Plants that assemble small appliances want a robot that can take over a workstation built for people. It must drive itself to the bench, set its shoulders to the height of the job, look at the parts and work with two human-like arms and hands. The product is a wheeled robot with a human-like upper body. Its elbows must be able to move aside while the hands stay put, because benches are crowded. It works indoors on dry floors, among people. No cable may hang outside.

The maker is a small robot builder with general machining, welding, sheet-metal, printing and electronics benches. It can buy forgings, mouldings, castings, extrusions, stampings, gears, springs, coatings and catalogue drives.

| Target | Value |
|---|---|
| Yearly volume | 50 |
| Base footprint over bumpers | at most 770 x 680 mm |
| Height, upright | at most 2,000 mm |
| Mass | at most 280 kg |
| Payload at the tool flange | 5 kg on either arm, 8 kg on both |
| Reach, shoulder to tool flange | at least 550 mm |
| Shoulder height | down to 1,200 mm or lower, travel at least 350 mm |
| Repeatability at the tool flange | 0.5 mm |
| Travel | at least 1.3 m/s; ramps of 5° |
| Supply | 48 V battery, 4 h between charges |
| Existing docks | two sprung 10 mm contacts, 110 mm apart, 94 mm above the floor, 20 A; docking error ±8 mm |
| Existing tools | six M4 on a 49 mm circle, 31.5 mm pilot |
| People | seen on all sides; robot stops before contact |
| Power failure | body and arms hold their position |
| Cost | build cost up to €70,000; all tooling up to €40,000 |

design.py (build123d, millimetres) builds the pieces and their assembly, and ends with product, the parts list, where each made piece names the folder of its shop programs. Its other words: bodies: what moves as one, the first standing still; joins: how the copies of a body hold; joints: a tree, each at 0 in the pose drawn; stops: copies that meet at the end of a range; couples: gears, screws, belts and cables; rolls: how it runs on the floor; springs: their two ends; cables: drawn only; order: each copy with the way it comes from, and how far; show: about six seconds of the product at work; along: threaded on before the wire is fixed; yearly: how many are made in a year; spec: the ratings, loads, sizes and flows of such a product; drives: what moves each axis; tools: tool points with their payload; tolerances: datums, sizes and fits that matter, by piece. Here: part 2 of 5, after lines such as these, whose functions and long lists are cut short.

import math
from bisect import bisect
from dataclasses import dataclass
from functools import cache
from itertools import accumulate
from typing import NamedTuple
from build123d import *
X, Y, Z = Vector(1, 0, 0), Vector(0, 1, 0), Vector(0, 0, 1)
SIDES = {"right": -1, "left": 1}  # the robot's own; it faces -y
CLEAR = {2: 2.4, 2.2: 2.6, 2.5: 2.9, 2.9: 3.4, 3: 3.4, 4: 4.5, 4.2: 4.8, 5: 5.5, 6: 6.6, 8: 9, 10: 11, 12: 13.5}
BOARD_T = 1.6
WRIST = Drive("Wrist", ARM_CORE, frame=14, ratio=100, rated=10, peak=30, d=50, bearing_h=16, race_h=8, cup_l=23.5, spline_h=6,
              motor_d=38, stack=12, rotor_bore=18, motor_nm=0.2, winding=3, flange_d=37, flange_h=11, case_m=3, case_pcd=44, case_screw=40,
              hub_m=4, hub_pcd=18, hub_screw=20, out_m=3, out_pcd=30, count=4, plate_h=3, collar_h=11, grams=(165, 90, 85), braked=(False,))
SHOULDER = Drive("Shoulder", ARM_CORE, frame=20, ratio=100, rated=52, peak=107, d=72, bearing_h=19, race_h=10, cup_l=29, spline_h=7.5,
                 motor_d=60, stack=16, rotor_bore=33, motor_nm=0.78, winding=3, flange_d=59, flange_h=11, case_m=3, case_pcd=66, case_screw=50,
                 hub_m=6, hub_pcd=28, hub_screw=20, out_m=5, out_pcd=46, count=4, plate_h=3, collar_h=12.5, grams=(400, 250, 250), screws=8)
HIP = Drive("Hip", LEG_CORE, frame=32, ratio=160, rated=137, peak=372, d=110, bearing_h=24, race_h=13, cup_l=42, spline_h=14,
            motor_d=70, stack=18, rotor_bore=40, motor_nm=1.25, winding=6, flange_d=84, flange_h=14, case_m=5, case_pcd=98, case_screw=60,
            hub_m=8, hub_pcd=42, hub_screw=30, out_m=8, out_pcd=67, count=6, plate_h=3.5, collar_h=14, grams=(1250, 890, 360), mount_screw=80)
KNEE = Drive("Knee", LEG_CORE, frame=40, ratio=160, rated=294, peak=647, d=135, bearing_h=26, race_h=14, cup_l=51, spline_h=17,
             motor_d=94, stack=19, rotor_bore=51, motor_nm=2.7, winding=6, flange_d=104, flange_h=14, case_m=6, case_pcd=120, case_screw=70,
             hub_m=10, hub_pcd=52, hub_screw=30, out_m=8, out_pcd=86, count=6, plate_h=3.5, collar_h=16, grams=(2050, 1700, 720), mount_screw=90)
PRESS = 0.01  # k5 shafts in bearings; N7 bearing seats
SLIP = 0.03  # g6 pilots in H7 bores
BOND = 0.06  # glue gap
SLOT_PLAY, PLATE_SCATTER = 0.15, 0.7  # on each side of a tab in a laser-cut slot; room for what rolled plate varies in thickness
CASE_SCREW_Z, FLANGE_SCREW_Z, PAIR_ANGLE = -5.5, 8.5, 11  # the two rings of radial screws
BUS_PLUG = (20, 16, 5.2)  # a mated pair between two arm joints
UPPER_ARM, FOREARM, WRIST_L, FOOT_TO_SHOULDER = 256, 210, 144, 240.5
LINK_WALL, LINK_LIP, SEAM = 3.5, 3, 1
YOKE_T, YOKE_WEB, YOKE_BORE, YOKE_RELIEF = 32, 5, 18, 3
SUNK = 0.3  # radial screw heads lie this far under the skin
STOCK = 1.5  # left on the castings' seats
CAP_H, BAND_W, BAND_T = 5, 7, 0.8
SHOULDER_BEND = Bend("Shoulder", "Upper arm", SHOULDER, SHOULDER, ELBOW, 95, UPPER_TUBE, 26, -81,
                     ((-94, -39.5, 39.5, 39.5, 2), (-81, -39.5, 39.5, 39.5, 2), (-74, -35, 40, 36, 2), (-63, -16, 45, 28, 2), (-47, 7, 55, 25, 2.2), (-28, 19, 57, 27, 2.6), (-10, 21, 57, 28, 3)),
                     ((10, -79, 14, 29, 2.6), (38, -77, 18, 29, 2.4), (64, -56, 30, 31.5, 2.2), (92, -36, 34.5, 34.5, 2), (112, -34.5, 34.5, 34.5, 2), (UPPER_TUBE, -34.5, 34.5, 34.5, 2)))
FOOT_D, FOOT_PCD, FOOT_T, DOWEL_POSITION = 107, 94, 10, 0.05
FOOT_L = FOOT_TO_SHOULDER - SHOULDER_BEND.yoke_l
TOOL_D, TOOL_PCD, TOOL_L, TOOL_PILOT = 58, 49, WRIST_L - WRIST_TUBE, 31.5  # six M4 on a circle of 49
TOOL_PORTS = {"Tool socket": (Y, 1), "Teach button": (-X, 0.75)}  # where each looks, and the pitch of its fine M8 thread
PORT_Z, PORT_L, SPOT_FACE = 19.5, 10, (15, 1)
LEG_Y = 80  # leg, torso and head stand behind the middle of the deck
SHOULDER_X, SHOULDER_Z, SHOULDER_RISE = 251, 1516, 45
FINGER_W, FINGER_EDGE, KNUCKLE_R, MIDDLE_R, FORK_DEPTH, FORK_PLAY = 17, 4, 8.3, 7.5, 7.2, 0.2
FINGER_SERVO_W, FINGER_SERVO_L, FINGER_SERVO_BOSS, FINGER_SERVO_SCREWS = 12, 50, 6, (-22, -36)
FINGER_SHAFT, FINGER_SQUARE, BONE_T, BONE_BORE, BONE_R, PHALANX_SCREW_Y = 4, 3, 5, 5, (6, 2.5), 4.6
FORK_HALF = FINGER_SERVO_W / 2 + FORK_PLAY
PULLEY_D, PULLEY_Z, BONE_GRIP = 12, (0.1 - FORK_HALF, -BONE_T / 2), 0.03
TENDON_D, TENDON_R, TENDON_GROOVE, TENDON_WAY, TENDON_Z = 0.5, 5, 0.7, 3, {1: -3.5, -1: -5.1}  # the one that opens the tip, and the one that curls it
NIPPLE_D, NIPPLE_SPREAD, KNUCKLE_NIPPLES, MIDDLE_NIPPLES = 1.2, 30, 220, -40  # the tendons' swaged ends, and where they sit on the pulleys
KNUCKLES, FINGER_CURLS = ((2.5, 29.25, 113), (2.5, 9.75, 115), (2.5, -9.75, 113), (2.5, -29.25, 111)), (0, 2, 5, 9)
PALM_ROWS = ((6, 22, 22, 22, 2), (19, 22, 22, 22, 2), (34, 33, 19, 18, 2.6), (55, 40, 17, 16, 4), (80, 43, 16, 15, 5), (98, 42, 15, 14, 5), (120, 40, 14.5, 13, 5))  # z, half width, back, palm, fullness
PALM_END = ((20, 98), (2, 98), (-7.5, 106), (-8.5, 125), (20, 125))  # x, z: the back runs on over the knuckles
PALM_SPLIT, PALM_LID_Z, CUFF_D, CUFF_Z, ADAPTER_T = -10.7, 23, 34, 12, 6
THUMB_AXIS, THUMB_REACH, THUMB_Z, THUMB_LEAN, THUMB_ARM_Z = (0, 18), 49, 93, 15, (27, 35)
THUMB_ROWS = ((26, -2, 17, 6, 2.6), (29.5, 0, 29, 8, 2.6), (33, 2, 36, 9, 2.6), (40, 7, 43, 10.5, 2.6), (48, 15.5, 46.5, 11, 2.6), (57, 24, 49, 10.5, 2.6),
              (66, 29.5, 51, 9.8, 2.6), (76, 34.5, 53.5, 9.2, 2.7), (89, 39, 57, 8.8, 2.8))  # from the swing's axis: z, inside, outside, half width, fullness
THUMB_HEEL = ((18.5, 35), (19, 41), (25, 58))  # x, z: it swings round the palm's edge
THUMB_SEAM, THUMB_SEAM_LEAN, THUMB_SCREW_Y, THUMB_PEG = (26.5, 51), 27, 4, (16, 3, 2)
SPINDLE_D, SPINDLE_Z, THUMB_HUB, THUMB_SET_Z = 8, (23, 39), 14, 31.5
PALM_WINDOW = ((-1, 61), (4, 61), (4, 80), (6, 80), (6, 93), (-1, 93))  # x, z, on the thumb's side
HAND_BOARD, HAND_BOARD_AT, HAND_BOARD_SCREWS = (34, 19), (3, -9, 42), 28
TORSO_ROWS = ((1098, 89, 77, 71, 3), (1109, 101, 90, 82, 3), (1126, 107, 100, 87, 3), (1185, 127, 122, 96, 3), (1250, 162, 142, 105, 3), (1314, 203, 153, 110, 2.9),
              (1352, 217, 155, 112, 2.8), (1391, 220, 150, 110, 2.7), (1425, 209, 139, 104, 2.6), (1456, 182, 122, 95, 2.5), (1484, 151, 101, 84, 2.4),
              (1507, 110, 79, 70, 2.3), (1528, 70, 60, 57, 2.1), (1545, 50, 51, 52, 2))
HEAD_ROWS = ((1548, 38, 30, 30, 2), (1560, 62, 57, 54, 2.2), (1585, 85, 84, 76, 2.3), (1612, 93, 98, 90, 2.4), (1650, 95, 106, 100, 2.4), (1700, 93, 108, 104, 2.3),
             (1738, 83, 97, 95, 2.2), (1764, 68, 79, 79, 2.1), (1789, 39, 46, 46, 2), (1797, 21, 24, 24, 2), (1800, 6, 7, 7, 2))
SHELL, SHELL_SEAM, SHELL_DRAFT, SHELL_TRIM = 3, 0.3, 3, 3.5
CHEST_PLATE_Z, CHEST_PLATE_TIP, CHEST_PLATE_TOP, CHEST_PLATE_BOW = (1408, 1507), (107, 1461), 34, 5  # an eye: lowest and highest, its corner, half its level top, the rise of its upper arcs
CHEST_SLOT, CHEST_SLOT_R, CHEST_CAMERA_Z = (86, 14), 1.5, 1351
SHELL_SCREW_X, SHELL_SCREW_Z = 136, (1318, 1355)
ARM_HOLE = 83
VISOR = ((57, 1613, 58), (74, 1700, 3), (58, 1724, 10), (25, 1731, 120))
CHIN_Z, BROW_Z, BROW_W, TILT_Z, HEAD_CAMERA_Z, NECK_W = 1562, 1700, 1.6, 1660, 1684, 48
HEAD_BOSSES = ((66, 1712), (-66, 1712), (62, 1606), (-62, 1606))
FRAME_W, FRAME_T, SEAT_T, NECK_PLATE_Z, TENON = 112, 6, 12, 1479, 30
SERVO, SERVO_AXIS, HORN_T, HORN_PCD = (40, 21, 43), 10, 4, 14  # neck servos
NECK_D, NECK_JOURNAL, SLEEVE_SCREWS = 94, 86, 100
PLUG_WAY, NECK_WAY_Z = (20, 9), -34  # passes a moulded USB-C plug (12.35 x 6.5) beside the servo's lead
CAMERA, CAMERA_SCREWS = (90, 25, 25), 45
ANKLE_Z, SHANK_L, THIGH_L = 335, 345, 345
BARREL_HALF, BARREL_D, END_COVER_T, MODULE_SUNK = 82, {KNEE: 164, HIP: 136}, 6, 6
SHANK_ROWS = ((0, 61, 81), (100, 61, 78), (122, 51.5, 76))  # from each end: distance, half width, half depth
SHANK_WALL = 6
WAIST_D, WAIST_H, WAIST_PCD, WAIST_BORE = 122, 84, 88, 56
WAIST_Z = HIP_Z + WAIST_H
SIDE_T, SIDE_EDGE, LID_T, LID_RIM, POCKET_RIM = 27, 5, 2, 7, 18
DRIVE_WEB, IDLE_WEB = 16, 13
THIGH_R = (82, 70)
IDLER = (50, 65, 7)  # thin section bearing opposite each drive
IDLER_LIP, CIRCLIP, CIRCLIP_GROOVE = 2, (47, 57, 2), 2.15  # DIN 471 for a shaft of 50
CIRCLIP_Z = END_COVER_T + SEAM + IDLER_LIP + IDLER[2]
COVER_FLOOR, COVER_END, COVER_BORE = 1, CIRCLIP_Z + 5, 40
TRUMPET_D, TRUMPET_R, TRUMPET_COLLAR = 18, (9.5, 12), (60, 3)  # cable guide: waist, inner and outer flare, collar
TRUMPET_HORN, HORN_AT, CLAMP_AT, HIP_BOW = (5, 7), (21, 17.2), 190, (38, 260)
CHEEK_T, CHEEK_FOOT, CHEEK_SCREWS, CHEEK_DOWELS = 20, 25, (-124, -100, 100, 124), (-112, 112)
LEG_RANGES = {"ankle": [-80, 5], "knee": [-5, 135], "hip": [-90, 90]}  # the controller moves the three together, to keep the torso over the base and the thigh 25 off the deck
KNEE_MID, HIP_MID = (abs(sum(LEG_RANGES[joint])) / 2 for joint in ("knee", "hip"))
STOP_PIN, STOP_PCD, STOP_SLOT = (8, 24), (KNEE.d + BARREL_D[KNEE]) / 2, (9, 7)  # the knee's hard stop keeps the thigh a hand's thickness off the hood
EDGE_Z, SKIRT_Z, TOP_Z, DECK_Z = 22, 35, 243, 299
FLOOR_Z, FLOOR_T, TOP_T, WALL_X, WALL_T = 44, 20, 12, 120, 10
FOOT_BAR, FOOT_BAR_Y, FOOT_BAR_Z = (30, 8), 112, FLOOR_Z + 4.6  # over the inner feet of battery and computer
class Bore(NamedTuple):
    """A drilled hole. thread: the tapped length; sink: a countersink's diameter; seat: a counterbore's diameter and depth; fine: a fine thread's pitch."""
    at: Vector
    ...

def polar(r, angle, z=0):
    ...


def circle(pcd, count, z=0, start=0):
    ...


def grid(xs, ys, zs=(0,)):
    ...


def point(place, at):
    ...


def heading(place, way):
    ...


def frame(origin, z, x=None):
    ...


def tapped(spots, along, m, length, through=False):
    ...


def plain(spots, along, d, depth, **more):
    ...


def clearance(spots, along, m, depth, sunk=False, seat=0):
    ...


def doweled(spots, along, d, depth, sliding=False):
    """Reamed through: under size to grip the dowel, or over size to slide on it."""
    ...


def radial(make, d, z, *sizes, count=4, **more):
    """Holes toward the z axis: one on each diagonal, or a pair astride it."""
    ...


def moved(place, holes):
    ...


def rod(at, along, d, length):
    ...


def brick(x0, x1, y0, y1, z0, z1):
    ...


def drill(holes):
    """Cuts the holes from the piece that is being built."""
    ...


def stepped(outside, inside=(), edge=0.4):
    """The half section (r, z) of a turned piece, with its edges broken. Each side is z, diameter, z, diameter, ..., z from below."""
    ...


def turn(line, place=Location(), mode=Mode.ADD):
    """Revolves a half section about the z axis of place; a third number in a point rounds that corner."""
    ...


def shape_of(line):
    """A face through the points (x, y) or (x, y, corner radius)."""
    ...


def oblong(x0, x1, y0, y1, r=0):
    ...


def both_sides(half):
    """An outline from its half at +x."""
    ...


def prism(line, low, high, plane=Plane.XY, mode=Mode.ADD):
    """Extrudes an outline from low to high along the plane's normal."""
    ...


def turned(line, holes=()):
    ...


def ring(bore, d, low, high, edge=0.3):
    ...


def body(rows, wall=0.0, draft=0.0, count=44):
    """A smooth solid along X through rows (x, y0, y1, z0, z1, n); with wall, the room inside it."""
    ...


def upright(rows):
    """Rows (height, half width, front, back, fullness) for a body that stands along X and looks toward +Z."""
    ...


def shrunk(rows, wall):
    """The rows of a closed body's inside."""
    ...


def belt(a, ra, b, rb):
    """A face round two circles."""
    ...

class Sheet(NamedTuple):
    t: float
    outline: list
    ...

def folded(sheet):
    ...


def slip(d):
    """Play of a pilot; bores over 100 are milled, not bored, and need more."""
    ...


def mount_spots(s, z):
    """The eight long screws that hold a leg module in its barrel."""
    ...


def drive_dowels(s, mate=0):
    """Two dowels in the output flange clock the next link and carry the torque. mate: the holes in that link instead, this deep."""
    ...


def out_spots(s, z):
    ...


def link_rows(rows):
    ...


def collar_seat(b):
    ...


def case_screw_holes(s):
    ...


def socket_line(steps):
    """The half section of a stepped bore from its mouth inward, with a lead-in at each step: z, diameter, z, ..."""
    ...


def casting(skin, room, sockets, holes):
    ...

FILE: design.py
def make_joint_cap(b):
    """A shallow dome with a skirt slit in four; a barb on each quarter snaps behind the lip of the casting."""
    r, hook = b.cap_d / 2, b.mouth_d / 2 - 0.1
    with BuildPart() as cap:
        turn([(hook - 1, CAP_H - 1.5), (hook, CAP_H - 1.5), (hook, -LINK_LIP - 0.1), (hook + 0.6, -LINK_LIP - 0.1), (hook + 0.6, -LINK_LIP - 0.5),
              (hook - 0.2, -LINK_LIP - 2), (hook - 1, -LINK_LIP - 2)])
        with BuildSketch():
            with PolarLocations(hook, 4, 45):
                Rectangle(10, 7)
        extrude(amount=10, both=True, mode=Mode.INTERSECT)
        turn([(hook - 1, CAP_H - 1.5), (hook, CAP_H - 1.5), (hook, -LINK_LIP - 0.1), (hook - 0.2, -LINK_LIP - 2), (hook - 1, -LINK_LIP - 2)])
        with BuildSketch(), PolarLocations(hook, 4):
            Rectangle(10, 3)
        extrude(amount=10, both=True, mode=Mode.SUBTRACT)
        turn([(0, CAP_H + 0.5), (r - 8, CAP_H + 0.5, 30), (r, CAP_H - 1, 3), (r, 0), (r - 1.6, 0), (r - 1.6, CAP_H - 2.3, 1.4), (r - 8, CAP_H - 1.1), (0, CAP_H - 1.1)])
    return cap.part


def make_bus_plug():
    length, wide, thick = BUS_PLUG
    with BuildPart() as pair:
        prism(oblong(-wide / 2, wide / 2, -thick / 2, thick / 2, 2), -length / 2, length / 2, Plane.YZ)
    return pair.part


def make_screw_band(s):
    d = s.d + 2 * LINK_WALL
    return ring(d - 0.04, d + 2 * BAND_T, -BAND_W / 2, BAND_W / 2, 0)


def foot_dowels():
    return doweled(circle(FOOT_PCD, 2, -FOOT_L, 90), Z, 5, FOOT_T)


def foot_holes():
    return tapped(circle(FOOT_PCD, 4, -FOOT_L, 45), Z, 6, FOOT_T, through=True) + foot_dowels()


def arm_foot():
    s = SHOULDER
    line = stepped((-FOOT_L, FOOT_D, FOOT_T - FOOT_L, s.d + 2 * LINK_WALL, 0), (-FOOT_L, s.d + 1, s.seat_z - 12, s.d - 3, s.seat_z, s.d, 0), 0.5)
    return line, foot_holes() + case_screw_holes(s)


def make_arm_foot():
    return turned(*arm_foot())


def tool_screw_holes():
    return radial(clearance, TOOL_D - 2 * SUNK, FLANGE_SCREW_Z, 3, 5, sunk=True)


def tool_ports():
    """Each is spot-faced for the collar of its part."""
    return [Bore(way * (TOOL_D / 2) + Z * PORT_Z, -way, 8, 18.5, 18.5, seat=SPOT_FACE, fine=pitch) for way, pitch in TOOL_PORTS.values()]


def tool_flange():
    line = stepped((SEAM, TOOL_D, TOOL_L), (SEAM, WRIST.d, WRIST.out_z, 23, TOOL_L - 6, TOOL_PILOT, TOOL_L), 0.6)
    return line, [*tool_screw_holes(), *(h._replace(blind=True) for h in drive_dowels(WRIST, YOKE_WEB + 1.5)), *tapped(circle(TOOL_PCD, 6, TOOL_L), -Z, 4, 7.5)]


def make_tool_flange():
    line, holes = tool_flange()
    return turned(line, holes + tool_ports())


def make_tool_socket():
    return turned(stepped((-PORT_L, 8, 0, 13, 3, 9, 8)), plain([Z * 8], -Z, 5.5, 6))


def make_teach_button():
    return turned(stepped((-PORT_L, 8, 0, 14, 1.5, 10, 2.5)))


# ================================================================ hand

def cuff_holes(make, d, *sizes, **more):
    return radial(make, d, CUFF_Z, 3, *sizes, **more)


def adapter_holes():
    return clearance(circle(TOOL_PCD, 6, ADAPTER_T), -Z, 4, ADAPTER_T, sunk=True)


def index_hole():
    """For the pin that stands out under the tool socket, and shows how the hand is clocked."""
    return [h._replace(blind=True) for h in doweled([Vector(0, TOOL_D / 2 + 1, ADAPTER_T / 2)], -Y, 2, 8)]


def wrist_adapter():
    line = stepped((-3, TOOL_PILOT - SLIP, 0, TOOL_D + 2, ADAPTER_T, CUFF_D, 18), (-3, 22, 18))
    return line, adapter_holes() + cuff_holes(tapped, CUFF_D, 6.5, through=True) + index_hole()


def make_wrist_adapter():
    return turned(*wrist_adapter())


def palm_skin():
    return frame((0, 0, 0), -X, Z) * body(upright(PALM_ROWS), count=40)


def palm_lid_holes():
    return plain(grid([PALM_SPLIT - 10], (-9, 9), [PALM_LID_Z + 5]) + grid([PALM_SPLIT - 10], [0], [90]), X, CLEAR[2.2], 10, seat=(4.6, 8.4))


def knuckle_place(at):
    return frame(at, Y, Z)


def finger_servo_threads():
    return tapped(grid(FINGER_SERVO_SCREWS, [FINGER_SERVO_W / 2]), -Y, 2, 3.6)


def finger_servo_holes():
    """From the palm's side."""
    return clearance([h.at + Y * 10 for h in finger_servo_threads()], -Y, 2, 10, seat=8)


def finger_servo_room():
    """The servo slides in lengthwise, and its screws draw it onto the palm's side."""
    half = FINGER_SERVO_W / 2
    with BuildPart() as room:
        prism(oblong(-half - 0.3, half, -half - 0.15, half + 0.15, 2), -FINGER_SERVO_L - 1.5, 0, Plane.YZ)
    return room.part


def hand_board_place(sign):
    x, y, z = HAND_BOARD_AT
    return frame((x, -sign * y, z), -X, Y)


def hand_board_spots(z):
    return grid((-HAND_BOARD_SCREWS / 2, HAND_BOARD_SCREWS / 2), [0], [z])


@cache
def make_right_palm():
    (tx, ty), (low, high), board, room = THUMB_AXIS, THUMB_ARM_Z, hand_board_place(-1), finger_servo_room()
    with BuildPart() as palm:
        add(palm_skin())
        add(brick(-30, PALM_SPLIT, -50, 50, PALM_LID_Z, 130), mode=Mode.SUBTRACT)
        across(PALM_END, 100, Mode.SUBTRACT)
        turn(socket_line((ADAPTER_T, CUFF_D + 0.2, 18.5, 12, 34)), mode=Mode.SUBTRACT)
        add([knuckle_place(at) * room for at in KNUCKLES], mode=Mode.SUBTRACT)
        add(brick(-15, 4, -32, 32, 53, 66), mode=Mode.SUBTRACT)  # for the leads
        add([brick(-15, 0, -28, 10, 48, 55), *(brick(-15, 0, side * 7, side * 31, 60, 92) for side in (-1, 1))], mode=Mode.SUBTRACT)
        add(board * brick(-HAND_BOARD[0] / 2 - 1, HAND_BOARD[0] / 2 + 1, -HAND_BOARD[1] / 2 - 0.5, HAND_BOARD[1] / 2 + 0.5, 0, 20), mode=Mode.SUBTRACT)
        add(board * brick(-5, 5, 4, 8, -2.2, 1), mode=Mode.SUBTRACT)  # for the socket's pins
        add(brick(-15, tx + 5.1, ty - 6.1, ty + 6.1, SPINDLE_Z[1] + 0.2, SPINDLE_Z[1] + 32), mode=Mode.SUBTRACT)  # for the thumb's motor
        add(brick(tx - THUMB_HUB / 2 - 0.5, 40, ty - 13.5, 50, low - 0.3, high + 0.3), mode=Mode.SUBTRACT)  # the thumb swings here
        add(brick(tx - 9.7, tx, ty + 1, 50, low - 0.3, high + 0.3), mode=Mode.SUBTRACT)
        add(brick(0, 12.5, 0, ty, low + 2, high), mode=Mode.SUBTRACT)  # for the thumb's lead
        add(rod((tx, ty, SPINDLE_Z[0] - 0.2), Z, SPINDLE_D + 0.2, 20), mode=Mode.SUBTRACT)  # the spindle's journals, below and above the arm
        prism(PALM_WINDOW, -50, -35, Plane.XZ, Mode.SUBTRACT)
        drill([*cuff_holes(clearance, 44 - 2 * SUNK - 0.2, 6, sunk=True), *(h for at in KNUCKLES for h in moved(knuckle_place(at), finger_servo_holes())),
               *moved(board, plain(hand_board_spots(0), -Z, 1.7, 6)), *plain([Vector(PALM_SPLIT, h.at.Y, h.at.Z) for h in palm_lid_holes()], X, 1.7, 6)])
    return palm.part


def make_left_palm():
    with BuildPart() as palm:
        add(make_right_palm().mirror(Plane.XZ))
    return palm.part


def make_hand_back():
    with BuildPart() as lid:
        add(palm_skin())
        add(brick(-30, PALM_SPLIT, -50, 50, PALM_LID_Z + 0.2, 130), mode=Mode.INTERSECT)
        drill(palm_lid_holes())
    return lid.part


def make_hand_board():
    with BuildPart() as board:
        with BuildSketch():
            Rectangle(*HAND_BOARD)
            with Locations(*hand_board_spots(0)):
                Circle(1.2, mode=Mode.SUBTRACT)
        extrude(amount=BOARD_T)
    return board.part


def across(outline, width, mode=Mode.ADD):
    """Extrudes a side view (x, z) to both sides."""
    prism(outline, -width / 2, width / 2, Plane.XZ, mode)


def phalanx_outline(digit, inset=0):
    return belt((0, 0), KNUCKLE_R - inset, (digit.length, 0), MIDDLE_R - inset)


def phalanx_forks(digit, side):
    """What a half leaves free at each joint: its shoulder, its far end and its depth. The pulleys lie in the half on side -1."""
    return (FORK_DEPTH, -KNUCKLE_R - 1, FORK_HALF), (digit.length - FORK_DEPTH, digit.length + MIDDLE_R + 1, FORK_HALF if side < 0 else BONE_T / 2 + FORK_PLAY + 0.1)


def tendon_slope(digit):
    """The angle at which each tendon crosses the phalanx's middle line."""
    return math.degrees(math.asin(2 * TENDON_R / digit.length))


def tendon_way(digit):
    middle, slope = digit.length / 2, math.radians(tendon_slope(digit))
    run, waist = middle - FORK_DEPTH + 1, TENDON_WAY / 2 / math.cos(slope)
    return [(middle + side * x, side * (waist + abs(x) * math.tan(slope))) for side in (-1, 1) for x in (run, 0, -run)]


def phalanx_screws(digit, side):
    spots = grid([digit.length / 2], (-PHALANX_SCREW_Y, PHALANX_SCREW_Y), [FINGER_W / 2 * (side > 0)])
    return clearance(spots, -Z, 2, FINGER_W / 2, seat=4) if side > 0 else tapped(spots, -Z, 2, 4.5)


def axle_hole(digit, side):
    return plain([X * digit.length], Z * side, FINGER_SHAFT, FINGER_W / 2, reamed=True)


def make_phalanx(digit, side):
    """One half. Screwed together, the two sit on the squares of the servo's shaft and carry the middle joint's axle."""
    with BuildPart() as half:
        prism(phalanx_outline(digit), *sorted((0, side * FINGER_W / 2)))
        fillet(half.faces().sort_by(Axis((0, 0, 0), Z * side))[-1].edges(), FINGER_EDGE)
        add([brick(shoulder, end, -10, 10, 0, side * depth) for shoulder, end, depth in phalanx_forks(digit, side)], mode=Mode.SUBTRACT)
        if side < 0:
            prism(tendon_way(digit), -FORK_HALF, 0, mode=Mode.SUBTRACT)
        Box(FINGER_SQUARE, FINGER_SQUARE, 2 * FINGER_W, mode=Mode.SUBTRACT)
        drill(axle_hole(digit, side) + phalanx_screws(digit, side))
    return half.part


def tendon_grooves():
    """Diameter, lower edge and width."""
    return [(2 * TENDON_R - TENDON_D, z - TENDON_GROOVE / 2, TENDON_GROOVE) for z in TENDON_Z.values()]


def nipple_holes(angle):
    """Each tendon's swaged end sits in a pocket of its groove, so that it cannot slip."""
    return [Bore(polar(PULLEY_D / 2, angle - side * NIPPLE_SPREAD, z), -polar(1, angle - side * NIPPLE_SPREAD), NIPPLE_D, 1.8, blind=True) for side, z in TENDON_Z.items()]


def knuckle_pulley():
    """Bonded onto the servo's hexagon boss: it stands still, and the phalanx winds the tendons round it."""
    (low, high), bore = PULLEY_Z, FINGER_SERVO_BOSS - 0.1
    return [*stepped((low, PULLEY_D, high), (low, bore, high), 0.3)[:-2], (bore / 2, low)], nipple_holes(KNUCKLE_NIPPLES)


def middle_axle():
    """With the second pulley, and a seat on which the bone is pressed."""
    (low, high), end, journal = PULLEY_Z, FINGER_W / 2 - 0.2, FINGER_SHAFT - 0.04
    return stepped((-end, journal, low, PULLEY_D, high, BONE_BORE + BONE_GRIP, BONE_T / 2 + FORK_PLAY, journal, end), edge=0.3), nipple_holes(MIDDLE_NIPPLES)


def make_pulley(line, holes, hexagon=0):
    with BuildPart() as pulley:
        turn(line)
        for d, low, wide in tendon_grooves():
            turn(oblong(d / 2, PULLEY_D, low, low + wide), mode=Mode.SUBTRACT)
        if hexagon:
            with BuildSketch():
                RegularPolygon(hexagon / 2, 6, major_radius=False)
            extrude(amount=-FORK_HALF, mode=Mode.SUBTRACT)
        drill(holes)
    return pulley.part


def bone_outline(digit, gap=0):
    return belt((0, 0), BONE_R[0] + gap, (digit.bone, 0), BONE_R[1] + gap)


def tip_bone(digit):
    return Sheet(BONE_T, bone_outline(digit), plain([Vector()], Z, BONE_BORE, BONE_T, reamed=True))


def make_tip_bone(digit):
    return folded(tip_bone(digit))


def tip_skin(digit):
    return body(link_rows(digit.tip_rows), count=12)


def tip_pocket(digit):
    """The bone's room in the rubber, with draft and a glue gap."""
    end, half = digit.bone + BONE_R[1] + 1, BONE_T / 2 + BOND
    mouth = half + end * math.tan(math.radians(0.6))
    with BuildPart() as pocket:
        prism(bone_outline(digit, BOND), -BONE_T, BONE_T)
        across([(BONE_R[0], -mouth), (end, -half), (end, half), (BONE_R[0], mouth)], FINGER_W, Mode.INTERSECT)
    return pocket.part


def make_fingertip(digit):
    pocket = tip_pocket(digit)
    with BuildPart() as fingertip:
        add(tip_skin(digit))
        add(pocket, mode=Mode.SUBTRACT)
    return fingertip.part


THUMB_PLACE = Pos(THUMB_REACH, 0, THUMB_Z) * Rot(0, THUMB_LEAN, 0) * frame((0, 0, 0), -Y, Z)
THUMB_SEAM_PLACE = Pos(THUMB_SEAM[0], 0, THUMB_SEAM[1]) * Rot(0, 90 - THUMB_SEAM_LEAN, 0)  # z runs into the sleeve


def thumb_skin():
    return frame((0, 0, 0), Y, Z) * body(link_rows(THUMB_ROWS), count=16)


def thumb_spots(z):
    return grid([0], (-THUMB_SCREW_Y, THUMB_SCREW_Y), [z])


def thumb_screws():
    return moved(THUMB_SEAM_PLACE, plain(thumb_spots(-12), Z, CLEAR[2.2], 12, seat=(4.6, 10)))


def thumb_peg(play=0):
    """Places the sleeve on the ball."""
    along, d, high = THUMB_PEG
    return THUMB_SEAM_PLACE * rod((along, 0, -1), Z, d + play, 1 + high + play)


def thumb_lead_way():
    """From the groove in the ball of the thumb to the servo's tail."""
    start, end = Vector(THUMB_HEEL[0][0] + 3, 0, THUMB_ARM_Z[1] - 1), point(THUMB_PLACE, X * (-FINGER_SERVO_L - 1))
    return Bore(start, (end - start).normalized(), 3, (end - start).length)


def thumb_set_screw():
    """Its tip bears on the flat of the motor's shaft, and its outer half stands in the arm's hub as a cross pin."""
    return tapped([Vector(SPINDLE_D / 2, 0, THUMB_SET_Z)], -X, 3, SPINDLE_D, through=True)


def thumb_spindle():
    low, high = SPINDLE_Z
    return stepped((low, SPINDLE_D, high)), plain([Z * high], -Z, 3.02, high - low, reamed=True) + thumb_set_screw()


def make_thumb_spindle():
    return turned(*thumb_spindle())


def thumb_bore():
    """Printed under size, and reamed to a press fit."""
    return plain([Z * THUMB_ARM_Z[1]], -Z, SPINDLE_D - 0.05, 9, reamed=True)


def make_thumb_ball():
    """The ball of the thumb swells out of the palm, and flows on into the sleeve."""
    low, high = THUMB_ARM_Z
    with BuildPart() as ball:
        add(thumb_skin())
        split(bisect_by=Plane(THUMB_SEAM_PLACE), keep=Keep.BOTTOM)
        across([(-10, low), (-10, high), *THUMB_HEEL, (THUMB_REACH, THUMB_HEEL[-1][1]), (THUMB_REACH, low)], 30, Mode.INTERSECT)
        prism(belt((0, 0), THUMB_HUB / 2, (10, 0), THUMB_HUB / 2 - 1), low, high)
        add(thumb_peg())
        add([brick(10, THUMB_HEEL[0][0] + 4, -1, 1, high - 2, high + 1), brick(10, 12, -10, 10, high - 2, high)], mode=Mode.SUBTRACT)  # for the servo's lead
        drill([*thumb_screws(), *thumb_bore(), thumb_lead_way(), *plain([Vector(0, -THUMB_HUB / 2, THUMB_SET_Z)], Y, 3.1, THUMB_HUB + 1)])
    return ball.part


def make_thumb_sleeve():
    room = finger_servo_room()
    with BuildPart() as sleeve:
        add(thumb_skin())
        split(bisect_by=Plane(THUMB_SEAM_PLACE))
        add([THUMB_PLACE * room, THUMB_PLACE * brick(-KNUCKLE_R - 0.5, 10, -20, 20, -20, 20), thumb_peg(0.2)], mode=Mode.SUBTRACT)
        drill([*moved(THUMB_PLACE, finger_servo_holes()), *moved(THUMB_SEAM_PLACE, plain(thumb_spots(0), Z, 1.7, 7)), thumb_lead_way()])
    return sleeve.part


def make_finger_servo():
    """About its shaft: motor and planetary gear lie behind the bevel head, which has a hexagon boss on one side."""
    half = FINGER_SERVO_W / 2
    with BuildPart() as case:
        prism(oblong(-half, half, -half, half, 2.5), -FINGER_SERVO_L, -8, Plane.YZ)
        chamfer(case.faces().sort_by(Axis.X)[0].edges(), 0.8)
        prism([(-8, -half), (half, -half, half - 0.5), (half, half, half - 0.5), (-8, half)], PULLEY_Z[1], half)
        with BuildSketch():
            RegularPolygon((FINGER_SERVO_BOSS - 0.08) / 2, 6, major_radius=False)
        extrude(amount=-half)
        drill(finger_servo_threads() + plain([Z * half], -Z, FINGER_SHAFT + 0.06, FINGER_SERVO_W))
    return case.part


def make_finger_servo_shaft():
    square = FINGER_SQUARE - 0.08
    with BuildPart() as shaft:
        Box(square, square, FINGER_W - 0.4)
        chamfer(shaft.edges().filter_by(Axis.Z), 0.3)
        Cylinder(FINGER_SHAFT / 2, 2 * FORK_HALF - 0.1)
    return shaft.part


def make_thumb_motor():
    with BuildPart() as case:
        add(brick(-5, 5, -6, 6, 0.3, 20))
        drill(plain([Vector()], Z, 3.1, 5))
    return case.part


def make_thumb_motor_shaft():
    with BuildPart() as shaft:
        add(rod((0, 0, -9.7), Z, 3, 14.6))
        add(brick(1, 2, -2, 2, -10, -1), mode=Mode.SUBTRACT)
    return shaft.part


def make_pin(d, length):
    return turned(stepped((0, d, length), edge=0.2))


# ================================================================ torso and head
# Shells and what carries them are drawn with x up, y toward the robot's right and z to the front.

STANDING = frame((0, LEG_Y, 0), -Y, Z)
FACE_ON = Plane((0, 0, 0), x_dir=-Y, z_dir=Z)  # for outlines (across, height)


def torso_skin(wall=0.0):
    return body(upright(TORSO_ROWS), wall, SHELL_DRAFT)


@cache
def shell_holes(side):
    """The four screws of the front (1) or back (-1) shell, square to its skin."""
    holes = []
    for at in grid(SHELL_SCREW_Z, (-SHELL_SCREW_X, SHELL_SCREW_X)):
        spot, normal = max(torso_skin().find_intersection_points(Axis(at, Z)), key=lambda hit: side * hit[0].Z)
        holes += clearance([spot], -normal, 4.2, SHELL + 1)
    return holes


def arm_holes():
    """Where each arm's foot passes the shells, with z along the arm."""
    return [STANDING.inverse() * shoulder_frame(sign) * collar_seat(SHOULDER_BEND) for sign in SIDES.values()]


def shell_slots(side):
    """Height, length and width of the camera's slit in front, with its corner radius, and of the vents behind."""
    return [(CHEST_CAMERA_Z, *CHEST_SLOT, CHEST_SLOT_R)] if side > 0 else [(1200 + 14 * k, 90, 7) for k in range(5)]


def shell_slot(z, length, width, corner=0):
    if corner:
        return shape_of(oblong(z - width / 2, z + width / 2, -length / 2, length / 2, corner))
    return belt((z, (width - length) / 2), width / 2, (z, (length - width) / 2), width / 2)


def make_torso_shell(side):
    with BuildPart() as shell:
        add(torso_skin())
        add(torso_skin(SHELL), mode=Mode.SUBTRACT)
        add(brick(TORSO_ROWS[0][0] + SHELL_TRIM, TORSO_ROWS[-1][0] - SHELL_TRIM, -300, 300, side * SHELL_SEAM, side * 300), mode=Mode.INTERSECT)
        add([place * rod((0, 0, -40), Z, ARM_HOLE, 80) for place in arm_holes()], mode=Mode.SUBTRACT)
        for slot in shell_slots(side):
            prism(shell_slot(*slot), *sorted((0, side * 200)), mode=Mode.SUBTRACT)
        drill(shell_holes(side))
    return shell.part


def make_chest_plate():
    (low, high), (x, z) = CHEST_PLATE_Z, CHEST_PLATE_TIP
    with BuildPart() as plate:
        with BuildSketch(FACE_ON.offset(30)) as eye:
            with BuildLine():
                ThreePointArc((-x, z), (0, low), (x, z))
                Line((-CHEST_PLATE_TOP, high), (CHEST_PLATE_TOP, high))
                for side in (-1, 1):
                    SagittaArc((side * CHEST_PLATE_TOP, high), (side * x, z), side * CHEST_PLATE_BOW)
            make_face()
            fillet(eye.vertices().group_by(Axis.Y)[0], 2)
            fillet(eye.vertices().group_by(Axis.Y)[-1], 40)
        extrude(amount=170)
        add(torso_skin(-1.7), mode=Mode.INTERSECT)
        add(torso_skin(-0.17), mode=Mode.SUBTRACT)  # glue gap
    return plate.part


FRAME_FACE = FRAME_W / 2 + FRAME_T


def bridge_spots(z):
    return grid([SHELL_SCREW_Z[0] + 2], (-62, 62), [z])


def bridge_holes(side):
    return clearance(bridge_spots(side * (FRAME_FACE + 5)), Z * -side, 5, 5)


def camera_spots(z):
    return grid([0], (-CAMERA_SCREWS / 2, CAMERA_SCREWS / 2), [z])


def camera_threads():
    return tapped(camera_spots(0), Z, 3, 5)


def camera_holes(place):
    return moved(place, clearance(camera_spots(-4), Z, 3, 4))


def make_depth_camera():
    length, high, deep = CAMERA
    with BuildPart() as camera:
        prism(belt((0, (high - length) / 2), high / 2, (0, (length - high) / 2), high / 2), 0, deep)
        drill(camera_threads() + plain(grid([0], (-32, -18, 8, 32), [deep]), -Z, 9, 0.6))
    return camera.part


CHEST_CAMERA, HEAD_CAMERA = Pos(CHEST_CAMERA_Z, 0, 124), Pos(HEAD_CAMERA_Z, 0, 68)


def make_shell_bridge(side):
    low, high = SHELL_SCREW_Z[0] - 9, SHELL_SCREW_Z[1] + 9
    with BuildPart() as bridge:
        add(brick(low, high, -SHELL_SCREW_X, SHELL_SCREW_X, side * FRAME_FACE, side * (FRAME_FACE + 5)))
        add([brick(low, high, y * (SHELL_SCREW_X - 13), y * (SHELL_SCREW_X + 5), side * FRAME_FACE, side * 170) for y in (-1, 1)])
        add(torso_skin(SHELL), mode=Mode.INTERSECT)
        if side > 0:  # the camera's stand
            back = CHEST_CAMERA.position.Z
            add(brick(CHEST_CAMERA_Z - 12, high, -36, 36, FRAME_FACE, back))
            add(brick(CHEST_CAMERA_Z - 13, high + 1, -32, 32, FRAME_FACE + 5, back - 4), mode=Mode.SUBTRACT)
            drill(camera_holes(CHEST_CAMERA) + plain(grid([CHEST_CAMERA_Z], (-CAMERA_SCREWS / 2, CAMERA_SCREWS / 2), [FRAME_FACE]), Z, 10, 5)
                  + plain([Vector(CHEST_CAMERA_Z, 0, FRAME_FACE)], Z, 16, 70))
        drill(bridge_holes(side) + [h._replace(d=3.3, depth=18) for h in shell_holes(side)])
    return bridge.part


def shoulder_frame(sign):
    """At the shoulder's bend, x along the first axis and y to the back."""
    out = Vector(sign * math.cos(math.radians(SHOULDER_RISE)), 0, math.sin(math.radians(SHOULDER_RISE)))
    return frame((sign * SHOULDER_X, LEG_Y, SHOULDER_Z), out.cross(Y), out)


def seat_place(sign):
    shoulder = shoulder_frame(sign)
    return frame(point(shoulder, X * -(FOOT_TO_SHOULDER + SEAT_T)), heading(shoulder, X), -heading(shoulder, Z))


WAIST_PLACE, NECK_PLACE = Pos(0, LEG_Y, WAIST_Z), Pos(0, LEG_Y, NECK_PLATE_Z)


def frame_place(side):
    """The front (1) or back (-1) plate of the torso's frame; its y is the height."""
    return frame((0, LEG_Y - side * FRAME_W / 2, 0), Y * -side, X * side)


def edge_threads(pitch):
    return [h for side in (-1, 1) for h in tapped(grid((-pitch / 2, pitch / 2), [side * FRAME_W / 2], [SEAT_T / 2]), Y * -side, 5, 12)]


def cross_plate(half, pitch, holes):
    """A tenon on each edge places it in the frame plates."""
    edge, end = FRAME_W / 2, FRAME_FACE - 0.5
    outline = both_sides([(TENON / 2, -end, 1), (TENON / 2, -edge), (half, -edge), (half, edge), (TENON / 2, edge), (TENON / 2, end, 1)])
    return Sheet(SEAT_T, outline, edge_threads(pitch) + holes)


def waist_dowels(mate=False):
    spots = circle(WAIST_PCD, 2, 0, 90)
    return doweled(spots, Z, 8, SEAT_T, sliding=True) if mate else doweled(spots, -Z, 8, 17)


def seat_holes():
    return clearance(circle(FOOT_PCD, 4, 0, 45), Z, 6, SEAT_T)


def waist_holes():
    return clearance(circle(WAIST_PCD, 6, SEAT_T), -Z, 8, SEAT_T)


def waist_plate():
    return cross_plate(70, 116, waist_holes() + waist_dowels(mate=True) + plain([Vector()], Z, WAIST_BORE, SEAT_T))


def seat_dowels():
    return doweled(circle(FOOT_PCD, 2), Z, 5, SEAT_T, sliding=True)


def shoulder_seat():
    return cross_plate(54, 80, seat_holes() + seat_dowels() + plain([Vector()], Z, 50, SEAT_T))


def servo_spots(z):
    return grid((-5, SERVO[0] - SERVO_AXIS - 5), [0], [z])


def sleeve_holes():
    return clearance(circle(SLEEVE_SCREWS, 2, 0, 90), Z, 2.9, SEAT_T)


def neck_plate():
    return cross_plate(42, 60, clearance(servo_spots(0), Z, 3, SEAT_T) + sleeve_holes() + plain([Y * 32], Z, 20, SEAT_T))


def make_neck_sleeve():
    """The plain bearing round the neck's skirt, which keeps a push on the head off the servo's shaft."""
    high, spots = SERVO[2] + HORN_T - 0.6, [h.at for h in sleeve_holes()]
    with BuildPart() as sleeve:
        turn(stepped((0, NECK_D, high), (0, NECK_JOURNAL + 0.6, high), 0.6))
        add([rod(at, Z, 9, 12) for at in spots])
        drill(plain(spots, Z, 2.3, 9))
    return sleeve.part


def frame_holes():
    crossings = [(WAIST_PLACE, waist_plate()), (NECK_PLACE, neck_plate()), *((seat_place(sign), shoulder_seat()) for sign in SIDES.values())]
    spots = [point(frame_place(1).inverse() * place, h.at) + Z * FRAME_T for place, sheet in crossings for h in sheet.holes[:2]]
    return clearance(spots, -Z, 5, FRAME_T, sunk=True)


CONTROLLER_PLACE = Pos(0, 1232, FRAME_T)


def frame_plate():
    w, top = TENON / 2 + SLOT_PLAY, NECK_PLATE_Z + SEAT_T
    outline = both_sides([(w, WAIST_Z + SEAT_T + PLATE_SCATTER), (w, WAIST_Z), (70, WAIST_Z, 3), (70, 1160, 40), (124, 1290, 15), (124, 1325, 15), (42, 1420, 40), (42, top, 3),
                          (w, top), (w, NECK_PLATE_Z - SLOT_PLAY)])
    bridge = tapped([Vector(at.Y, at.X, FRAME_T) for at in bridge_spots(0)], -Z, 5, FRAME_T, through=True)
    windows = [oblong(-34, 34, 1288, 1362, 10), oblong(-24, 24, 1400, 1462, 10), oblong(-45, 45, 1135, 1175, 10)]
    windows += [[tuple(point(frame_place(1).inverse() * seat_place(sign), (x, 0, z)))[:2] for x, z, _ in oblong(-w, w, -SLOT_PLAY, SEAT_T + SLOT_PLAY)] for sign in SIDES.values()]
    return Sheet(FRAME_T, outline, frame_holes() + bridge + unit_threads("Arm controller", CONTROLLER_PLACE, FRAME_T), windows)


def make_frame_plate():
    return folded(frame_plate())


def make_waist_plate():
    return folded(waist_plate())


def make_shoulder_seat():
    return folded(shoulder_seat())


def make_neck_plate():
    return folded(neck_plate())


def servo_threads():
    return tapped(servo_spots(0), Z, 3, 6)


def horn_threads():
    return tapped(circle(HORN_PCD, 2, SERVO[2] + HORN_T), -Z, 3, HORN_T - 0.5, through=True)


def make_neck_servo():
    length, wide, high = SERVO
    with BuildPart() as case:
        prism(oblong(-SERVO_AXIS, length - SERVO_AXIS, -wide / 2, wide / 2, 2), 0, high)
        drill(servo_threads() + plain([Z * high], -Z, 6.1, 8))
    return case.part


def make_neck_servo_horn():
    return turned(stepped((SERVO[2] - 7.9, 6, SERVO[2] + 0.5, 20, SERVO[2] + HORN_T)), horn_threads())


PAN_PLACE = frame((NECK_PLATE_Z + SEAT_T, 0, 0), X, -Y)
TILT_PLACE = frame((TILT_Z, NECK_W / 2 - 4, 0), -Y, -X)


def horn_holes(place):
    return moved(place, clearance(circle(HORN_PCD, 2, SERVO[2] + HORN_T + 4.5), -Z, 3, 4.5))


def tilt_holes():
    return moved(TILT_PLACE, clearance(servo_spots(-4), Z, 3, 4))


def plug_way(place, depth):
    with BuildSketch(Plane(place)) as way:
        RectangleRounded(*PLUG_WAY, 2)
    extrude(way.sketch, depth, mode=Mode.SUBTRACT)

def make_neck():
    """A disc that closes the collar, a skirt that runs in the sleeve, and a post that leans forward from behind it so that the chin can drop."""
    low, cradle = PAN_PLACE.position.X + SERVO[2] + HORN_T, TILT_Z + SERVO_AXIS - SERVO[0] - 0.3
    with BuildPart() as neck:
        turn(stepped((-SERVO[2], NECK_JOURNAL, 0, NECK_D, 4.5), (-SERVO[2], NECK_JOURNAL - 6, 0, 0, 4.5), 0), frame((low, 0, 0), X))
        across([(low + 4.5, -27), (low + 4.5, -41), (low + 40, -42, 40), (cradle, -14), (cradle, 10), (cradle - 8, 10, 4), (low + 42, -22, 30)], NECK_W)
        add(brick(cradle - 1, TILT_Z + 11, NECK_W / 2 - 4, NECK_W / 2, -11, 10))
        plug_way(frame((low, 0, NECK_WAY_Z), X, Y), 90)
        drill(horn_holes(PAN_PLACE) + tilt_holes() + plain([h.at + X * 8 for h in horn_holes(PAN_PLACE)], X, 7, 100))  # the last are the driver's way
    return neck.part


def make_head_frame():
    horn, (reach, z) = point(TILT_PLACE, Z * (SERVO[2] + HORN_T)).Y, HEAD_BOSSES[0]
    back = HEAD_CAMERA.position.Z
    with BuildPart() as carrier:
        prism([(TILT_Z - 13, -13, 8), (z + 9, -4), (z + 9, 8), (HEAD_CAMERA_Z + 10, back), (HEAD_CAMERA_Z - 10, back), (TILT_Z - 13, 13, 8)], -horn, 4.5 - horn, Plane.XZ)
        add(brick(z - 9, z + 9, -reach - 6, reach + 6, -4, 0.5))
        add(brick(HEAD_CAMERA_Z - 10, HEAD_CAMERA_Z + 10, horn - 4.5, 30, back - 4, back))
        drill(horn_holes(TILT_PLACE) + camera_holes(HEAD_CAMERA) + clearance(grid([z], (-reach, reach), [0.5]), -Z, 2.9, 4.5))
        plug_way(frame(HEAD_CAMERA.position, -Z, Y), 4)
    return carrier.part


def head_skin(wall=0.0):
    return body(upright(shrunk(HEAD_ROWS, wall)))


def head_screws():
    return plain([Vector(z, y, -110) for y, z in HEAD_BOSSES], Z, CLEAR[2.9], 110, seat=(7, 103))


def visor_outline(inset):
    return Face(shape_of(both_sides(VISOR)).outer_wire().offset_2d(-inset)) if inset else shape_of(both_sides(VISOR))


def make_head_shell(side):
    with BuildPart() as room:
        add(head_skin(SHELL))
        add([rod((z, y, -120), Z, 12, 240) for y, z in HEAD_BOSSES], mode=Mode.SUBTRACT)
    with BuildPart() as ledge:
        prism(visor_outline(0), 30, 150, FACE_ON)
        add(head_skin(SHELL / 2), mode=Mode.SUBTRACT)
    with BuildPart() as seam:  # under the chin
        add(brick(CHIN_Z - 0.7, CHIN_Z + 0.7, -100, 100, 0, 100))
        add(head_skin(0.8), mode=Mode.SUBTRACT)
    with BuildPart() as shell:
        add(head_skin())
        add(room.part, mode=Mode.SUBTRACT)
        add(brick(1500, 1850, -120, 120, 0.5, side * 150), mode=Mode.INTERSECT)
        add(brick(1500, 1629, -NECK_W / 2 - 2, NECK_W / 2 + 2, -150, 62), mode=Mode.SUBTRACT)  # the neck's slot
        if side > 0:
            add([ledge.part, seam.part], mode=Mode.SUBTRACT)
            prism(visor_outline(2.5), 30, 150, FACE_ON, Mode.SUBTRACT)
            drill(plain([Vector(z, y, 0.5) for y, z in HEAD_BOSSES], Z, 2.3, 11))
        else:
            add(brick(HEAD_BOSSES[0][1] - 10, HEAD_BOSSES[0][1] + 10, -74, 74, -4, 1), mode=Mode.SUBTRACT)  # the frame's bar is clamped here
            drill(head_screws())
    return shell.part


def make_visor():
    with BuildPart() as brow:
        add(brick(BROW_Z - BROW_W / 2, BROW_Z + BROW_W / 2, -80, 80, 30, 150))
        add(head_skin(-0.2), mode=Mode.SUBTRACT)
    with BuildPart() as visor:
        prism(visor_outline(0.3), 30, 150, FACE_ON)
        add(head_skin(-0.6), mode=Mode.INTERSECT)
        add(head_skin(SHELL / 2 - 0.1), mode=Mode.SUBTRACT)
        add(brow.part, mode=Mode.SUBTRACT)
    return visor.part


# ================================================================ leg
# The castings are drawn with x up the link and y along the joint, toward its drive.

def barrel_mouth(x, side):
    """The drive's (1) or the end cover's (-1) mouth of the barrel at x, with z outward."""
    return frame((x, BARREL_HALF if side > 0 else END_COVER_T - BARREL_HALF, 0), Y * side, X)


def barrel_seat(x):
    return barrel_mouth(x, 1) * Pos(0, 0, -MODULE_SUNK)


def barrel_skin(s, x):
    turn(stepped((END_COVER_T - 2 * BARREL_HALF, BARREL_D[s], 0), edge=0), barrel_mouth(x, 1))


def barrel_room(s, x):
    shoulder, bore = s.seat_z - MODULE_SUNK, s.d - 2 * STOCK
    turn(stepped((END_COVER_T - 2 * BARREL_HALF - 1, bore, shoulder - 3 * s.case_m, s.case_pcd - 16, shoulder + STOCK, bore, 1), edge=0), barrel_mouth(x, 1))


def barrel_sockets(s, x):
    return [(barrel_mouth(x, 1), (0, s.d, s.seat_z - MODULE_SUNK)), (barrel_mouth(x, -1), (0, s.d, -5))]


def cover_spots(s, z):
    return circle((s.d + BARREL_D[s]) / 2, 4, z, 45)


def barrel_holes(s, x):
    return moved(barrel_seat(x), tapped(mount_spots(s, s.seat_z), -Z, s.case_m, 3 * s.case_m, through=True)) + moved(barrel_mouth(x, -1), tapped(cover_spots(s, 0), -Z, 5, 12))


def shank_beam(wall):
    for x, wide, deep in (*SHANK_ROWS, *((SHANK_L - x, w, d) for x, w, d in SHANK_ROWS[::-1])):
        w, d = wide - wall, deep - wall
        with BuildSketch(Plane.YZ.offset(x)) as section:
            add(shape_of(both_sides([(w - 2.2, -d, 5), (w, 0), (w - 2.2, d, 5)])))  # draft
        yield section.sketch


def shank_skin():
    with BuildPart() as skin:
        loft(list(shank_beam(0)), ruled=True)
        for x in (0, SHANK_L):
            barrel_skin(KNEE, x)
    return skin.part


def shank_room():
    with BuildPart() as room:
        loft(list(shank_beam(SHANK_WALL)), ruled=True)
        for x in (0, SHANK_L):
            add(barrel_seat(x) * rod(Z * (KNEE.seat_z - 20), Z, BARREL_D[KNEE] - 8, 100), mode=Mode.SUBTRACT)
            barrel_room(KNEE, x)
    return room.part


def stop_pin_holes():
    return [h._replace(blind=True) for h in moved(barrel_mouth(SHANK_L, 1), doweled(circle(STOP_PCD, 2, 0, KNEE_MID), -Z, STOP_PIN[0], 18))]


def shank_holes():
    return barrel_holes(KNEE, 0) + barrel_holes(KNEE, SHANK_L) + stop_pin_holes()


def make_shank():
    return casting(shank_skin(), shank_room(), barrel_sockets(KNEE, 0) + barrel_sockets(KNEE, SHANK_L), shank_holes())


WAIST_MOUTH = frame((WAIST_H, 0, 0), X, Y)
WAIST_SOCKET = (WAIST_MOUTH, (0, WAIST_BORE, -18))


def hip_skin():
    with BuildPart() as skin:
        barrel_skin(HIP, 0)
        turn(stepped((-WAIST_H, WAIST_D, 0), edge=0), WAIST_MOUTH)
    return skin.part


def hip_room():
    with BuildPart() as room:
        turn(stepped((-50, WAIST_D - 16, -17, WAIST_BORE - 2 * STOCK, 1), edge=0), WAIST_MOUTH)
        add(barrel_seat(0) * rod(Z * (HIP.seat_z - 20), Z, HIP.d + 12, 100), mode=Mode.SUBTRACT)
        barrel_room(HIP, 0)
    return room.part


def hip_holes():
    return barrel_holes(HIP, 0) + moved(WAIST_MOUTH, tapped(circle(WAIST_PCD, 6), -Z, 8, 17, through=True) + waist_dowels())


def make_hip_housing():
    return casting(hip_skin(), hip_room(), [*barrel_sockets(HIP, 0), WAIST_SOCKET], hip_holes())


def end_cover(s):
    line = stepped((-3, s.d - slip(s.d), 0, BARREL_D[s], END_COVER_T, IDLER[0] + 4, CIRCLIP_Z - IDLER[2], IDLER[0] - 0.02, COVER_END),
                   (-3, s.d - 10, COVER_FLOOR, COVER_BORE, COVER_END), 0.5)
    return line, clearance(cover_spots(s, END_COVER_T), -Z, 5, END_COVER_T, sunk=True)


def make_end_cover(s):
    line, holes = end_cover(s)
    with BuildPart() as cover:
        turn(line)
        turn(oblong(CIRCLIP[0] / 2, CIRCLIP[1] / 2, CIRCLIP_Z, CIRCLIP_Z + CIRCLIP_GROOVE), mode=Mode.SUBTRACT)
        drill(holes)
    return cover.part


def make_cable_guide():
    """A trumpet in the end cover's bore, slit to take the cables in from the side. It turns with the cover, and its horns carry the cables along, so that nothing slides on them."""
    r, top = COVER_BORE / 2 - 0.2, COVER_END + TRUMPET_COLLAR[1]
    with BuildPart() as guide:
        turn([(r, COVER_FLOOR), (r, COVER_END), (TRUMPET_COLLAR[0] / 2, COVER_END), (TRUMPET_COLLAR[0] / 2, top, 2), (TRUMPET_D / 2, top, TRUMPET_R[1]), (TRUMPET_D / 2, COVER_FLOOR, TRUMPET_R[0])])
        with Locations((HORN_AT[0], 0, top - 1)), GridLocations(0, 2 * HORN_AT[1], 1, 2):
            Cylinder(TRUMPET_HORN[0] / 2, TRUMPET_HORN[1] + 1, align=(Align.CENTER, Align.CENTER, Align.MIN))
        add(brick(-3, 3, -TRUMPET_COLLAR[0], 0, 0, top), mode=Mode.SUBTRACT)
    return guide.part


def make_support_ring(outer):
    """One ring of a deep groove bearing."""
    bore, d, width = IDLER
    land, pitch, ball, play = (d - bore) / 6, (d + bore) / 4, (d - bore) / 8, 0.05 * outer
    face, shoulder = (d / 2, d / 2 - land) if outer else (bore / 2, bore / 2 + land)
    with BuildPart() as race:
        turn(oblong(*sorted((face, shoulder)), 0, width))
        turn(oblong(pitch - ball, pitch + ball + play, width / 2 - ball - play, width / 2 + ball + play), mode=Mode.SUBTRACT if outer else Mode.ADD)
    return race.part


def make_circlip():
    bore, d, thick = CIRCLIP
    with BuildPart() as clip:
        turn(oblong(bore / 2, d / 2, 0, thick))
        add(brick(0, d, -2, 2, 0, thick), mode=Mode.SUBTRACT)
        drill(plain(grid([(bore + d) / 4 - 0.5], (-5, 5)), Z, 2.5, thick))
    return clip.part


PILOT_DEPTH = KNEE.out_z - MODULE_SUNK - SEAM


def eye_steps(s, driven):
    """The bore of a thigh plate. A drive's pilot opens inward; a bearing's seat opens outward, so that its lip and the circlip keep the plate on."""
    return (0, s.flange_d, PILOT_DEPTH, 36, SIDE_T) if driven else (IDLE_WEB, IDLER[1] - 0.03, IDLER_LIP, IDLER[1] - 6, -1)


def cheek_eye(driven):
    """The drive alone locates the ankle along its axis; the support bearing's outer ring floats in a plain G7 bore."""
    return eye_steps(KNEE, True) if driven else (CHEEK_T, IDLER[1] + SLIP, -1)


def eye_holes(s, x, top):
    return moved(Pos(x, 0), clearance(out_spots(s, top), -Z, s.out_m, top - PILOT_DEPTH))


def eye_dowels(s, x, top):
    return doweled([Vector(x + h.at.X, h.at.Y, top) for h in drive_dowels(s)], -Z, s.out_m, top - PILOT_DEPTH, sliding=True)


def thigh_outline(inset=0):
    return belt((0, 0), THIGH_R[0] - inset, (THIGH_L, 0), THIGH_R[1] - inset)


def lid_spots(z):
    knee, hip = (r - (LID_RIM + POCKET_RIM) / 2 for r in THIGH_R)
    return [Vector(-knee, 0, z), Vector(THIGH_L + hip, 0, z), *grid([0], (-knee, knee), [z]), *grid([THIGH_L], (-hip, hip), [z])]


THIGH_EYES = ((KNEE, 0), (HIP, THIGH_L))


def thigh_holes(driven):
    return tapped(lid_spots(SIDE_T - LID_T), -Z, 3, 8) + [h for s, x in THIGH_EYES for h in eye_holes(s, x, DRIVE_WEB) + eye_dowels(s, x, DRIVE_WEB)] * driven


def stop_slots():
    """The shank's stop pins run in these arcs, and meet their ends at the ends of the knee's range."""
    low, high = LEG_RANGES["knee"]
    sweep = high - low - math.degrees((STOP_SLOT[0] - STOP_PIN[0] - 2 * PRESS) / (STOP_PCD / 2))
    with BuildSketch() as slots:
        for middle in (0, 180):
            SlotArc(CenterArc((0, 0), STOP_PCD / 2, middle - sweep / 2, sweep), STOP_SLOT[0])
    return slots.faces()


def make_thigh_plate(driven):
    with BuildPart() as plate:
        prism(thigh_outline(), 0, SIDE_T)
        fillet(plate.faces().sort_by(Axis.Z)[-1].edges(), SIDE_EDGE)
        prism(thigh_outline(LID_RIM), SIDE_T - LID_T, SIDE_T, mode=Mode.SUBTRACT)
        prism(thigh_outline(POCKET_RIM), DRIVE_WEB if driven else IDLE_WEB, SIDE_T, mode=Mode.SUBTRACT)  # cable way
        for s, x in THIGH_EYES:
            turn(socket_line(eye_steps(s, driven)), Pos(x, 0), Mode.SUBTRACT)
        if driven:
            for slot in stop_slots():
                prism(slot, 0, STOP_SLOT[1], mode=Mode.SUBTRACT)
        drill(thigh_holes(driven))
    return plate.part


def thigh_lid():
    return Sheet(LID_T, thigh_outline(LID_RIM + 0.3), clearance(lid_spots(LID_T), -Z, 3, LID_T, sunk=True))


def make_thigh_lid():
    return folded(thigh_lid())


def cheek_outline():
    foot, r = TOP_Z - ANKLE_Z, 72
    return [(x, y, *more) for y, x, *more in both_sides([(138, foot), (138, foot + CHEEK_FOOT), (r + 6, foot + CHEEK_FOOT, 12), (r - 2, r, 66)])]


def cheek_holes():
    return clearance(grid([TOP_Z - ANKLE_Z + CHEEK_FOOT], CHEEK_SCREWS, [CHEEK_T / 2]), -X, 10, CHEEK_FOOT)


def cheek_dowels():
    return doweled(grid([TOP_Z - ANKLE_Z + CHEEK_FOOT], CHEEK_DOWELS, [CHEEK_T / 2]), -X, 6, CHEEK_FOOT, sliding=True)


def pedestal_dowels(side):
    return doweled([point(side_place(ANKLE_Z, side), h.at) - Z * CHEEK_FOOT for h in cheek_dowels()], -Z, 6, TOP_T)


def cheek_bores(driven):
    return cheek_holes() + cheek_dowels() + (eye_holes(KNEE, 0, CHEEK_T) + eye_dowels(KNEE, 0, CHEEK_T)) * driven


def side_place(z, side):
    """A thigh plate or cheek on the drives' (1) or the bearings' (-1) side, with its first eye at height z."""
    return frame((side * (BARREL_HALF + SEAM), LEG_Y, z), X * side, Z)


def make_pedestal_cheek(driven):
    with BuildPart() as cheek:
        prism(cheek_outline(), 0, CHEEK_T)
        turn(socket_line(cheek_eye(driven)), mode=Mode.SUBTRACT)
        drill(cheek_bores(driven))
    return cheek.part


# ================================================================ base

HALVES = (Location(), Rot(0, 0, 180))  # the base looks the same from behind


class Unit(NamedTuple):
    """A bought, cased unit with a foot at each end of its length."""
    sold_as: str
    size: tuple
    grams: float
    finish: str
    m: float = 4
    fins: int = 0

    foot = property(lambda s: 4 if s.m > 4 else 3)


UNITS = {
    "Battery": Unit("lithium iron phosphate battery 48 V 54 Ah, 100 A, with plug, remote on-off input, protection, fuse, thermistor, a 1 A reserve output that is always on, and two charge ports that are dead until a charger is there", (360, 228, 168), 27000, "#24406e paint", 8),
    "Computer": Unit("industrial PC with graphics card, WLAN and fan, 32 GB, 48 V 200 W", (140, 200, 160), 6500, "grey paint", 6, 14),
    "Arm converter": Unit("DC converter 48 V to 24 V 25 A with braking clamp at 26 V", (170, 96, 48), 1100, "aluminium", 4, 8),
    "Logic converter": Unit("DC converter 48 V to 24 V 5 A", (70, 44, 30), 180, "aluminium", 4, 4),
    "Wheel driver": Unit("two-axis servo driver 48 V 2 x 30 A with brake outputs, brake release input, two-channel safe stop and safe speed outputs, CAN", (140, 96, 40), 750, "black paint", 4, 8),
    "Contactor": Unit("DC contactor 48 V 100 A with mirror contact, coil 48 V", (60, 38, 62), 300, "black plastic"),
    "Brake chopper": Unit("shunt regulator for a 48 V rail, clamps at 55 V, with resistor, 1500 W for 1 s", (70, 44, 50), 320, "aluminium", 4, 4),
    "Fuse block": Unit("fused distribution block 48 V 100 A, ten ways, with precharge and return bar", (110, 56, 36), 280, "black plastic"),
    "Safety relay": Unit("two-channel safety controller 48 V with inputs for buttons, edges, scanners, start, speed and feedback; safeguard, delayed and lamp outputs", (100, 45, 80), 330, "yellow plastic"),
    "Base controller": Unit("navigation controller 48 V with inertial unit and eight-port Ethernet switch", (140, 96, 38), 600, "grey paint"),
    "Arm controller": Unit("arm controller 24 V 25 A with separate logic input, two-channel safeguard input and standstill output, fused outputs, Ethernet, CAN, RS485 and USB hub", (80, 100, 22), 240, "black paint"),
}
ON_FLOOR = [("Battery", Pos(0, -90, FLOOR_Z) * Rot(0, 0, 90)), ("Computer", Pos(0, 204, FLOOR_Z) * Rot(0, 0, 90))]
ON_TOP = [("Arm converter", Pos(-166, 95, TOP_Z) * Rot(0, 0, 90)), ("Arm converter", Pos(166, 95, TOP_Z) * Rot(0, 0, 90)), ("Wheel driver", Pos(122, -125, TOP_Z)),
          ("Base controller", Pos(-122, -125, TOP_Z)), *(("Contactor", Pos(x, -125, TOP_Z) * Rot(0, 0, 90)) for x in (20, -20)),
          ("Fuse block", Pos(88, -212, TOP_Z)), ("Safety relay", Pos(-85, -212, TOP_Z)), ("Brake chopper", Pos(163, 216, TOP_Z)), ("Logic converter", Pos(-163, 216, TOP_Z))]


def unit_spots(name, z):
    u = UNITS[name]
    reach = u.size[0] / 2 + 1.25 * u.m + 1
    return grid((-reach, reach), (20 - u.size[1] / 2, u.size[1] / 2 - 20) if u.m > 4 else [0], [z])


def unit_holes(name):
    u = UNITS[name]
    return clearance(unit_spots(name, u.foot), -Z, u.m, u.foot)


def used(holes, place):
    """Battery and computer slide in through the end panels and under the foot bar; only their outer feet are screwed."""
    return [h for h in holes if place.position.Z > FLOOR_Z or abs(point(place, h.at).Y - FOOT_BAR_Y) > FOOT_BAR[0]]


def make_foot_bar():
    with BuildPart() as bar:
        Box(*FOOT_BAR, 2 * (WALL_X + WALL_T))
    return bar.part


def make_grommet(hole, bore, d, wall, flange):
    return turned(stepped((-wall - flange, d, -wall, hole, 0, d, flange), (-wall - flange, bore, flange), 0))


def make_cable_clamp():
    with BuildPart() as clamp:
        prism(oblong(-16, 16, 0, 8.6), -7.5, 7.5, Plane.YZ)
        prism(oblong(-15, 15, 1.5, 7.5), -8, 8, Plane.YZ, Mode.SUBTRACT)
    return clamp.part


def unit_threads(name, place, thickness):
    return moved(place, used(tapped(unit_spots(name, 0), -Z, UNITS[name].m, thickness, through=True), place))


def make_unit(name):
    u = UNITS[name]
    length, wide, high = u.size
    with BuildPart() as unit:
        prism(oblong(-length / 2, length / 2, -wide / 2, wide / 2, 4), 0, high)
        prism(oblong(-length / 2 - 2.5 * u.m, length / 2 + 2.5 * u.m, 6 - wide / 2, wide / 2 - 6, 3), 0, u.foot)
        if u.fins:
            with Locations((0, 0, high)), GridLocations(0, (wide - 12) / u.fins, 1, u.fins):
                Box(length + 2, (wide - 12) / u.fins / 2, 16, mode=Mode.SUBTRACT)
        if name == "Battery":  # a grip in its outer end
            prism([(-length / 2, 120), (25 - length / 2, 120), (25 - length / 2, 160), (8 - length / 2, 160), (8 - length / 2, 148), (-length / 2, 148)], -50, 50, Plane.XZ, Mode.SUBTRACT)
        drill(unit_holes(name))
    return unit.part
